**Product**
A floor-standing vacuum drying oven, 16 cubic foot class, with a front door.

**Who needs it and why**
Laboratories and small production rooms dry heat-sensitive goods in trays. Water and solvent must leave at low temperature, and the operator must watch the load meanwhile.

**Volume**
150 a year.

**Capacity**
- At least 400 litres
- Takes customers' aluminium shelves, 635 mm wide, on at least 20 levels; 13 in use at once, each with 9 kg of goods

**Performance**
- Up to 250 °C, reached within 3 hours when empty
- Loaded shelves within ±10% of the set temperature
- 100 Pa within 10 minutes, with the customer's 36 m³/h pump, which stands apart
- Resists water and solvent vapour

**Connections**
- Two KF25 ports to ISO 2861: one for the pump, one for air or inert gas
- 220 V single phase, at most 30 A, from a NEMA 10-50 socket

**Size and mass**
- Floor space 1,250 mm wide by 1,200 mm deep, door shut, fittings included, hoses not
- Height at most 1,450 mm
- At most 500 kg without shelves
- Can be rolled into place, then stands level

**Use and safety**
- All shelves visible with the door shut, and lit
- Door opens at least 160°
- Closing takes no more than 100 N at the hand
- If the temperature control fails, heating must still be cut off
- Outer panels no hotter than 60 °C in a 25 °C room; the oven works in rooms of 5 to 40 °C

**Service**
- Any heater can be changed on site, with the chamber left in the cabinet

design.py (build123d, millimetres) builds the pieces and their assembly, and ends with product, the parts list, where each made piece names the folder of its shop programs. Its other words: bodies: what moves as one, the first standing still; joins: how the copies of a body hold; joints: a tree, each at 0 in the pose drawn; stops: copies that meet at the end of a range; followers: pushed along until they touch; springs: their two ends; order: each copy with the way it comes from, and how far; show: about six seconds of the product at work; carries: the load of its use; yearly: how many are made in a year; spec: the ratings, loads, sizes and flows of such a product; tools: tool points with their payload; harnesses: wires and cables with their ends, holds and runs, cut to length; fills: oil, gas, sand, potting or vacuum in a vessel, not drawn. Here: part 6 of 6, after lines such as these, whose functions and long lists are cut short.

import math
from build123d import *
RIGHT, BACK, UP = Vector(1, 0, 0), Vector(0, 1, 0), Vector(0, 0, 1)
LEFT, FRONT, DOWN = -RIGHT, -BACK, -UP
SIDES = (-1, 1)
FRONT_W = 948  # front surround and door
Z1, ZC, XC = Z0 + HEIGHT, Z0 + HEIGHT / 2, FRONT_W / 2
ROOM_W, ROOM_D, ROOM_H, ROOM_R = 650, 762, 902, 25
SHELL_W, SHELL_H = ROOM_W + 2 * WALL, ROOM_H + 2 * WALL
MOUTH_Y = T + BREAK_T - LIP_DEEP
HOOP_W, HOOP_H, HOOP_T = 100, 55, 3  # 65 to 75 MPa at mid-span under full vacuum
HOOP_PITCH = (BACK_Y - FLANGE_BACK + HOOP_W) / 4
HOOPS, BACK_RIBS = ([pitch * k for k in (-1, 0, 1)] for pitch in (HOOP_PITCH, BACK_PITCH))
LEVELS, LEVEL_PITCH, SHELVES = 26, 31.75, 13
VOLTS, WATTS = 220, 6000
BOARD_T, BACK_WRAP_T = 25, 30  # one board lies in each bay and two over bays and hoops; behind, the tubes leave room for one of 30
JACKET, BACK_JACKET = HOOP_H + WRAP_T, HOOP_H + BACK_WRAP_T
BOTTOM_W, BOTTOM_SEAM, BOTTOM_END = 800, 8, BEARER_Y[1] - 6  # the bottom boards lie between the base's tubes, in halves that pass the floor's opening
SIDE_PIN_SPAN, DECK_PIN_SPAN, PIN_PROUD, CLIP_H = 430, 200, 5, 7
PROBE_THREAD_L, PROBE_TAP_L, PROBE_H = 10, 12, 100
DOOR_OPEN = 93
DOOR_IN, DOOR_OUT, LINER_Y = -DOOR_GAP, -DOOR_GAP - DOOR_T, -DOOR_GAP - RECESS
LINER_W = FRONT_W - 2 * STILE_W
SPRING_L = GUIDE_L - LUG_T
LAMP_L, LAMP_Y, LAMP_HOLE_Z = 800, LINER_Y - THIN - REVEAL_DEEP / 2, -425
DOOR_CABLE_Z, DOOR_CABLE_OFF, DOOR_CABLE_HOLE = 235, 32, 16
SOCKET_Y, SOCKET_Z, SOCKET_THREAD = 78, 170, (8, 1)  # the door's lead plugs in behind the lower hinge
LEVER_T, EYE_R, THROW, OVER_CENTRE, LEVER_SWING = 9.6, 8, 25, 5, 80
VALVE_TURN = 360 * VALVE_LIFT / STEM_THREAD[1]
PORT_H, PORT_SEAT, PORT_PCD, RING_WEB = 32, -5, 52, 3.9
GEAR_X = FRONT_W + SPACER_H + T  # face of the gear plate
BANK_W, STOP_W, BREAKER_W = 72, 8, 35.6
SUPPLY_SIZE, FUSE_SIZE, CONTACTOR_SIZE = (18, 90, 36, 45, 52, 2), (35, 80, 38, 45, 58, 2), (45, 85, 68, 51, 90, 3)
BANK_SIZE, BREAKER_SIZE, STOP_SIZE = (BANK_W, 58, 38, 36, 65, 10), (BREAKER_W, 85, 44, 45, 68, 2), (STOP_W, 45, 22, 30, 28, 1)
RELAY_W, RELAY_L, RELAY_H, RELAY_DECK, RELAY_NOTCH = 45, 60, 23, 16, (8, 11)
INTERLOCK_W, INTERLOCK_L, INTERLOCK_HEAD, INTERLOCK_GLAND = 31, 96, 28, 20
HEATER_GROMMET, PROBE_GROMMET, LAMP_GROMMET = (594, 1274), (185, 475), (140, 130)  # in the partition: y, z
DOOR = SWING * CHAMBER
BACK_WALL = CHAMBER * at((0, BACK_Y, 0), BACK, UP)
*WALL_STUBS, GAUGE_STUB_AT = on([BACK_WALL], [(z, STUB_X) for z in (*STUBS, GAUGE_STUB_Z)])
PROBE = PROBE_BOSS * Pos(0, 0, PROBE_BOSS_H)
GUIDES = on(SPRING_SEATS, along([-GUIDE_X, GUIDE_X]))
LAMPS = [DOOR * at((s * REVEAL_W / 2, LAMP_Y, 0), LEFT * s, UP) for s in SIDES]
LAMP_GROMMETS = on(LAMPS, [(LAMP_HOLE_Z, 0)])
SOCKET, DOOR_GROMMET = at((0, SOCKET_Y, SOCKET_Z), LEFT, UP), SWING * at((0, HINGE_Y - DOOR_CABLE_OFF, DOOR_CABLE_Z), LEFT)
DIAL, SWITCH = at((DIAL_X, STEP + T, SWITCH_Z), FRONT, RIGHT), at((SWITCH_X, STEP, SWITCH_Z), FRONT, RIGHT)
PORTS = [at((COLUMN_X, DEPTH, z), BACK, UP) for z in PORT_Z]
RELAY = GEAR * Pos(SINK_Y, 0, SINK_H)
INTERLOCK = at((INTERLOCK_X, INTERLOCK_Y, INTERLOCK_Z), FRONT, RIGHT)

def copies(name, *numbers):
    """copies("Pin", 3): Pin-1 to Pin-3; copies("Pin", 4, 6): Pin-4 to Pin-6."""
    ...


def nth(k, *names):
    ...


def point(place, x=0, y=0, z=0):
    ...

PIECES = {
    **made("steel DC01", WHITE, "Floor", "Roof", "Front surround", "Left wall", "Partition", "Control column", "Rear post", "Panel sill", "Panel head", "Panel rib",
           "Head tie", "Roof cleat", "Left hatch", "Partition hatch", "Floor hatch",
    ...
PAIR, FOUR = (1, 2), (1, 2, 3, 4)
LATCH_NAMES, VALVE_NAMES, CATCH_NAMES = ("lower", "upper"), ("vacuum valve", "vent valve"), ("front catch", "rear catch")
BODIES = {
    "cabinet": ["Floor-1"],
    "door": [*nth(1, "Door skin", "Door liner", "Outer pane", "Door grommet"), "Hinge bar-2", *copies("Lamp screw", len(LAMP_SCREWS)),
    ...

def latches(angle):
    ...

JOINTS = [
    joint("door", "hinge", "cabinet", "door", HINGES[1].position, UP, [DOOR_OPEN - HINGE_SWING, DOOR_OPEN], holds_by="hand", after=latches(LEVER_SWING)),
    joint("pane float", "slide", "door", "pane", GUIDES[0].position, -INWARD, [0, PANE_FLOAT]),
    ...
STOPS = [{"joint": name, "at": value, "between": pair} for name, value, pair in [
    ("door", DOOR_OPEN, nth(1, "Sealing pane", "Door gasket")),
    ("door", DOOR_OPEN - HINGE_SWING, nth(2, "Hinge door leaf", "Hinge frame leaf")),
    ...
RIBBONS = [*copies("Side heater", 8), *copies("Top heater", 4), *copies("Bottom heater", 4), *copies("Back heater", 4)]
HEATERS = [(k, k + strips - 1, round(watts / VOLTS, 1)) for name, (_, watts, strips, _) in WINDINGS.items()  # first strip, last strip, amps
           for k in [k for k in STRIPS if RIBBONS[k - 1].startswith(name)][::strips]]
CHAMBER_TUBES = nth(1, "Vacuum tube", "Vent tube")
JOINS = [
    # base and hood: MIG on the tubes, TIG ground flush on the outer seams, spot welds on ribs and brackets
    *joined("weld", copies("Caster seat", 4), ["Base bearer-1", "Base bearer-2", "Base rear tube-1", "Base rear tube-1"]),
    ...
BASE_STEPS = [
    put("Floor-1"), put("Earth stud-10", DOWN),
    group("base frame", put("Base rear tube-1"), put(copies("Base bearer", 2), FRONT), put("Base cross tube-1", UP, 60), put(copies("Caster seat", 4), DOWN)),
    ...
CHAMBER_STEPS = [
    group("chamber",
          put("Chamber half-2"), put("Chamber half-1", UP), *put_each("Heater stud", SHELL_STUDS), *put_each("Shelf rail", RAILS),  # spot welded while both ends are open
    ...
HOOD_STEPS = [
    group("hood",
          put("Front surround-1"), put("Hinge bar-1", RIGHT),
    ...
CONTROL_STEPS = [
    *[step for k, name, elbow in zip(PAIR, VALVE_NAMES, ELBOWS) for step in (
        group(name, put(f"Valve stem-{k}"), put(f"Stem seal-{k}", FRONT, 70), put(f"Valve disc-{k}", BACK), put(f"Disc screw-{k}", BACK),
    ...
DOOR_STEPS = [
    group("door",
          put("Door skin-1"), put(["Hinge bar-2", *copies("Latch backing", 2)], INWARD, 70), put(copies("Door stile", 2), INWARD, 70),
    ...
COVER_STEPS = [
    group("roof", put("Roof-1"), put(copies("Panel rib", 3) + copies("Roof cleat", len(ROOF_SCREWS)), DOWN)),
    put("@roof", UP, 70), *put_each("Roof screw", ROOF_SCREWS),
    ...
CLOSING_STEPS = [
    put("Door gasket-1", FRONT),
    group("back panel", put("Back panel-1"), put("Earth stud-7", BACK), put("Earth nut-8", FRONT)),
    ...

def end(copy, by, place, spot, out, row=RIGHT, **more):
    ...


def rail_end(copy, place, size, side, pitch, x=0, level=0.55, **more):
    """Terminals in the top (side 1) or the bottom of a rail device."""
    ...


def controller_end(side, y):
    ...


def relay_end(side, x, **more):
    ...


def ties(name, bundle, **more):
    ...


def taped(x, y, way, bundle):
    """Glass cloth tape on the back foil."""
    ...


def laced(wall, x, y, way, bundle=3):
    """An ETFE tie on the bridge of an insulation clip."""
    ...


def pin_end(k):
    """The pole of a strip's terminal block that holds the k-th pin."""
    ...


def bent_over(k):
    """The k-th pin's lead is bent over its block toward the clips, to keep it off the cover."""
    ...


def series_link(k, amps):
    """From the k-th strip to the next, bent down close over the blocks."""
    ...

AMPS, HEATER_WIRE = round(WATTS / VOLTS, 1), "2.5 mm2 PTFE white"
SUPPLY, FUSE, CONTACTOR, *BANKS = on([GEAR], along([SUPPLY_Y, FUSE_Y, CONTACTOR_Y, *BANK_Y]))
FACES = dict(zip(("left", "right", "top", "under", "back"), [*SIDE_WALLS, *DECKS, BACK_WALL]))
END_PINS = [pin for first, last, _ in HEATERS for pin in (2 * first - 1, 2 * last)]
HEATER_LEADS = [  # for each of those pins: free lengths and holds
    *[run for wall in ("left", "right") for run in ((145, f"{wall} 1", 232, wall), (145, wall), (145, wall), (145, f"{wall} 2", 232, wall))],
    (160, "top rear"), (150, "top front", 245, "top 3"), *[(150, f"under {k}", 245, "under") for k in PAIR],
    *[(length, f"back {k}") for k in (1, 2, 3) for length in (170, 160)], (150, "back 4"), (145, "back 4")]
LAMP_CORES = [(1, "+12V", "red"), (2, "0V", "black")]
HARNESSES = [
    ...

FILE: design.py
    {"name": "Heaters", "after": "Temperature probe-1",
     "ends": {**{f"pin {k}": pin_end(k) for k in END_PINS},
              **{f"bank {k}": rail_end(f"Heater fuse block-{k}", p, BANK_SIZE, 1, BANK_W / BANK_SIZE[5], after="Gear nut-1") for k, p in zip(PAIR, BANKS)}},
     "holds": {**{f"{wall} {k}": laced(wall, s * HOOP_PITCH, span, RIGHT)
                  for wall, span in (("left", SIDE_PIN_SPAN), ("right", SIDE_PIN_SPAN), ("under", DECK_PIN_SPAN)) for k, s in zip(PAIR, SIDES)},
               **{wall: laced(wall, 0, SIDE_PIN_SPAN, BACK, 8) for wall in ("left", "right")},
               "under": laced("under", 0, DECK_PIN_SPAN, BACK, 5),
               **{f"riser {k}": laced("right", 0, (k - 2) * SIDE_PIN_SPAN, BACK, 5) for k in PAIR},
               **{f"top {k}": laced("top", 0, (k - 2) * DECK_PIN_SPAN, BACK, 7) for k in (1, 2, 3)},
               "top front": laced("top", HOOP_PITCH, DECK_PIN_SPAN, RIGHT),
               "top rear": laced("top", -HOOP_PITCH, DECK_PIN_SPAN, RIGHT + BACK, 9),
               **{f"back {k}": laced("back", x, DECK_PIN_SPAN, RIGHT, 8) for k, x in enumerate(BACK_RIBS, 1)},
               "back 4": taped(SHELL_H / 2 + BOARD_T, DECK_PIN_SPAN, RIGHT, 9),
               "gather": {"at": (FRONT_W - 60, *HEATER_GROMMET), "along": RIGHT},
               "part": {"at": (GEAR_X + 35, HEATER_GROMMET[0], 1160), "along": DOWN}},
     "runs": [*[[f"pin {k}", length, bent_over(k), *run] for k, (length, *run) in zip(END_PINS, HEATER_LEADS)],
              *[{"via": via, "cover": "white braid"} for via in (
                  ["under", 380, point(FACES["under"], 0, BOTTOM_W / 2 + 5, JACKET + 5), point(FACES["right"], 0, -SHELL_H / 2 - HOOP_H - 6, JACKET + 6), "riser 1",
                   435, "riser 2", 435, "right", 455, point(FACES["right"], 15, SHELL_H / 2 + JACKET + 8, JACKET + 8), point(FACES["top"], -130, SHELL_W / 2, JACKET + 12), "gather"],
                  ["left", 405, point(FACES["left"], 0, SHELL_H / 2 + JACKET + 8, JACKET + 8), "top 1", 205, "top 2", 205, "top 3", 320, "gather"],
                  ["back 1", 255, "back 2", 255, "back 3", 235, "back 4", 380, point(BACK_WALL, SHELL_H / 2 + JACKET + 10, DECK_PIN_SPAN, BACK_JACKET + 10), "top rear",
                   245, "gather", 205, (FRONT_W + 10, *HEATER_GROMMET), "part"])],
              *[["part", 145, f"bank {k}"] for k in PAIR]],
     "wires": [[f"H{side}", f"bank {side}.{k + 1}", f"pin {END_PINS[2 * k + side - 1]}.1", HEATER_WIRE, amps] for k, (_, _, amps) in enumerate(HEATERS) for side in PAIR]},
    *[series_link(k, amps) for first, last, amps in HEATERS for k in range(first, last)],
    {"name": "Control", "after": "Circuit breaker-1",
     "ends": {"fuse": rail_end("Control fuse-1", FUSE, FUSE_SIZE, -1, 17.5),
              "supply": rail_end("LED supply-1", SUPPLY, SUPPLY_SIZE, -1, 7),
              "coil": rail_end("Contactor-1", CONTACTOR, CONTACTOR_SIZE, -1, 14, level=0.2),
              "controller": controller_end(-1, 0),
              **{name: end("Switch housing-1", "spade 6.3", SWITCH, (x, 0, -26), DOWN, BACK, pitch=11) for name, x in (("line", 6), ("load", -6))},
              "limit": end("Thermostat body-1", "spade 6.3", DIAL, (0, 26.5, -21), BACK, pitch=20),
              "interlock": end("Interlock switch-1", "lead", INTERLOCK, (0, INTERLOCK_HEAD / 2 - INTERLOCK_L - INTERLOCK_GLAND, 0), FRONT, pitch=3)},
     "holds": {**ties("control", 8), **ties("interlock", 5)},
     "runs": [["line", 235, "control 1"], ["load", 230, "control 1"], ["limit", 175, "control 1"],
              {"via": ["control 1", 215, "control 2", 215, "control 3", 195, "control 4"], "cover": "ties"}, {"via": ["control 3", 225, "controller"], "cover": "ties"},
              ["control 4", 135, "fuse"], ["control 4", 115, "supply"], ["control 4", 170, "coil"],
              {"via": ["control 4", 190, "interlock tie", 165, "interlock"], "cover": "sleeve"}],
     "wires": [[net, a, b, f"0.75 mm2 {colour}", 0.3] for net, a, b, colour in (
         ("L1F", "fuse.1", "interlock.1", "black"), ("L2F", "fuse.2", "interlock.3", "red"), ("L1D", "interlock.2", "line.1", "black"), ("L2D", "interlock.4", "line.2", "red"),
         ("L1S", "load.1", "controller.1", "brown"), ("L1S", "controller.1", "supply.1", "brown"), ("L1S", "load.1", "limit.1", "brown"),
         ("L2S", "load.2", "controller.2", "blue"), ("L2S", "controller.2", "supply.2", "blue"), ("L2S", "supply.2", "coil.2", "blue"),
         ("LIMIT", "limit.2", "controller.3", "orange"), ("COIL", "controller.4", "coil.1", "violet"))]},
    {"name": "Relay drive", "after": "Circuit breaker-1",
     "ends": {"controller": controller_end(1, 30.4), "relay": relay_end(1, -14, pins={str(k): point(RELAY, s * 14, 24.5, RELAY_DECK) for k, s in zip(PAIR, SIDES)})},
     "runs": [{"via": ["controller", 200, "relay"], "cover": "twisted"}],
     "wires": [["SSR+", "controller.1", "relay.1", "0.5 mm2 red", 0.012], ["SSR-", "controller.2", "relay.2", "0.5 mm2 black", 0.012]]},
    {"name": "Probe", "after": "@hood",
     "ends": {"probe": end("Temperature probe-1", "lead", PROBE, (0, 0, PROBE_H), UP), "controller": {**controller_end(1, -26.6), "after": "Circuit breaker-1"}},
     "holds": ties("probe", 4),
     "runs": [["probe", 420, (FRONT_W - 30, PROBE_GROMMET[0] + 50, PROBE_GROMMET[1]), (FRONT_W, *PROBE_GROMMET), "probe 1", 215, "probe 2", 230, "controller"]],
     "cables": [{"kind": "3x0.25 screened PTFE cable", "d": 3.6, "from": "probe", "to": "controller",
                 "cores": [["PT A", "1", "1", "white", 0.001], ["PT B", "2", "2", "red", 0.001], ["PT C", "3", "3", "red", 0.001]]}]},
    {"name": "Light", "after": "Socket nut-1",
     "ends": {"supply": rail_end("LED supply-1", SUPPLY, SUPPLY_SIZE, 1, 7, after="Gear nut-1"), "socket": end("Light socket-1", "solder", SOCKET, (0, 0, -13), DOWN, pitch=4)},
     "holds": {**ties("lamp", 3), **ties("supply", 3, after="Gear nut-1")},
     "runs": [{"via": ["supply", 115, "supply tie", 285, "lamp 1", 255, "lamp 2", 255, "lamp 3", 255, "lamp 4", 220, (FRONT_W, *LAMP_GROMMET), "lamp 5"], "cover": "white sleeve"},
              {"via": ["lamp 5", 128, (FRONT_W - 7.5, 7.5, LAMP_GROMMET[1]), "lamp 6"], "cover": "white sleeve", "dressed": True},
              {"via": ["lamp 6", 252, "lamp 7", 252, "lamp 8", 252, "lamp 9", 165, (55, 8, SOCKET_Z), "socket"], "cover": "white sleeve"}],
     "wires": [[net, f"supply.{pin}", f"socket.{pin}", f"AWG22 PTFE {colour}", 0.83] for pin, net, colour in LAMP_CORES]},
    {"name": "Door light", "after": "Glazing cross tape-4",
     "ends": {"plug": end("Light socket-1", "barrel", SOCKET, (0, 0, 2), UP, BACK, exit=DOWN, after="Hinge screw-1", fitted_in_place=True),
              **{f"bar {k}": end(f"LED bar-{k}", "lead", p, (-LAMP_L / 2, 0, 3), LEFT, BACK, pitch=2) for k, p in zip(PAIR, LAMPS)}},
     "holds": ties("door", 3),
     "runs": [{"via": ["plug", 327, DOOR_GROMMET.position, point(DOOR, -LINER_W / 2, LINER_Y - 14.5, DOOR_CABLE_Z - ZC), "door 1"], "cover": "white sleeve"},
              ["door 1", 105, LAMP_GROMMETS[0].position, "bar 1"], ["door 1", 340, "door 2", 340, "door 3", 120, LAMP_GROMMETS[1].position, "bar 2"]],
     "wires": [[net, f"plug.{pin}", f"bar {k}.{pin}", f"AWG24 PTFE {colour}", 0.42] for k in PAIR for pin, net, colour in LAMP_CORES]},
]

product = {
    "name": "Vacuum drying oven, 16 cu ft",
    "yearly": 150,
    "pieces": PIECES,
    "bodies": BODIES,
    "joins": JOINS,
    "joints": JOINTS,
    "stops": STOPS,
    "followers": [{"joint": "pane float", "between": nth(1, "Sealing pane", "Door gasket"), "toward": -1},  # the fin folds flat, so the pane goes back 3, not 5
                  *[{"joint": f"{name} hook", "between": nth(k, "Latch hook", "Latch base", "Latch keeper"), "toward": -1} for k, name in zip(PAIR, LATCH_NAMES)]],
    "springs": [{"copy": f"Pane spring-{k}", "from": ["door", p.position], "to": ["pane", point(p, z=SPRING_L)]} for k, p in zip(FOUR, GUIDES)],
    "harnesses": HARNESSES,
    "order": BASE_STEPS + CHAMBER_STEPS + HOOD_STEPS + CONTROL_STEPS + COVER_STEPS + DOOR_STEPS + CLOSING_STEPS,
    "show": [
        {"move": latches(LEVER_SWING), "seconds": 0.6},
        {"move": {"door": DOOR_OPEN}, "seconds": 1.5},
        {"move": latches(0), "seconds": 0.8},
        {"move": {"power switch": 16, "limit dial": 200}, "seconds": 0.5},
        {"move": {"vacuum valve": VALVE_TURN, "needle": 265}, "seconds": 1.2},
        {"move": {"vacuum valve": 0}, "seconds": 0.6},
        {"move": {"power switch": 0, "vent valve": VALVE_TURN, "needle": 0}, "seconds": 1},
        {"move": latches(LEVER_SWING), "seconds": 0.8},
        {"move": {"door": 0}, "seconds": 1.5},
    ],
    "carries": [{"on": copies("Shelf rail", 2 * LEVELS)[::2], "newtons": SHELVES * 110}],  # a shelf with its 9 kg on every other level
    "fills": [{"in": "Chamber half-2", "of": "vacuum", "litres": round(ROOM_W * ROOM_D * ROOM_H / 1e6)}],  # once the door is shut
    "tools": [{"on": "Chamber half-2", "at": (XC, MOUTH_Y + ROOM_D / 2, ZC), "payload_kg": SHELVES * 9}],
    "spec": {
        "size": [None, None, 1308],
        "grams": 428000,
        "volts": VOLTS, "watts": WATTS, "mbar": 0.67, "range_c": [25, 250],
        "mates": [[f"KF25 port-{k}", "KF25 flange", point(p, z=PORT_H), BACK] for k, p in zip(PAIR, PORTS)],
        "hot": dict.fromkeys(RIBBONS, 365),  # the hottest, at the end of the ramp to 250 with all shelves in
        "flows": [{"of": "air", "bar": 1, "in": point(wall, z=2), "out": point(port, z=PORT_H - 5), "open": {name: VALVE_TURN}, "shut": {name: 0}, "bore": 5}
                  for name, wall, port in zip(VALVE_NAMES, WALL_STUBS, PORTS)],  # bore: the ring gap round the stem
        "loads": [{"in": "Chamber half-1", "bar": 1}, *[{"joint": f"{name} lever", "newtons": 100} for name in LATCH_NAMES]],
        "vacuum": [*copies("Chamber half", 2), *copies("Wall stub", 2), *CHAMBER_TUBES, *copies("Valve body", 2),
                   *nth(1, "Chamber back", "Gasket lip", "Gauge stub", "Gauge tube", "Port tube", "KF25 port")],
    },
}
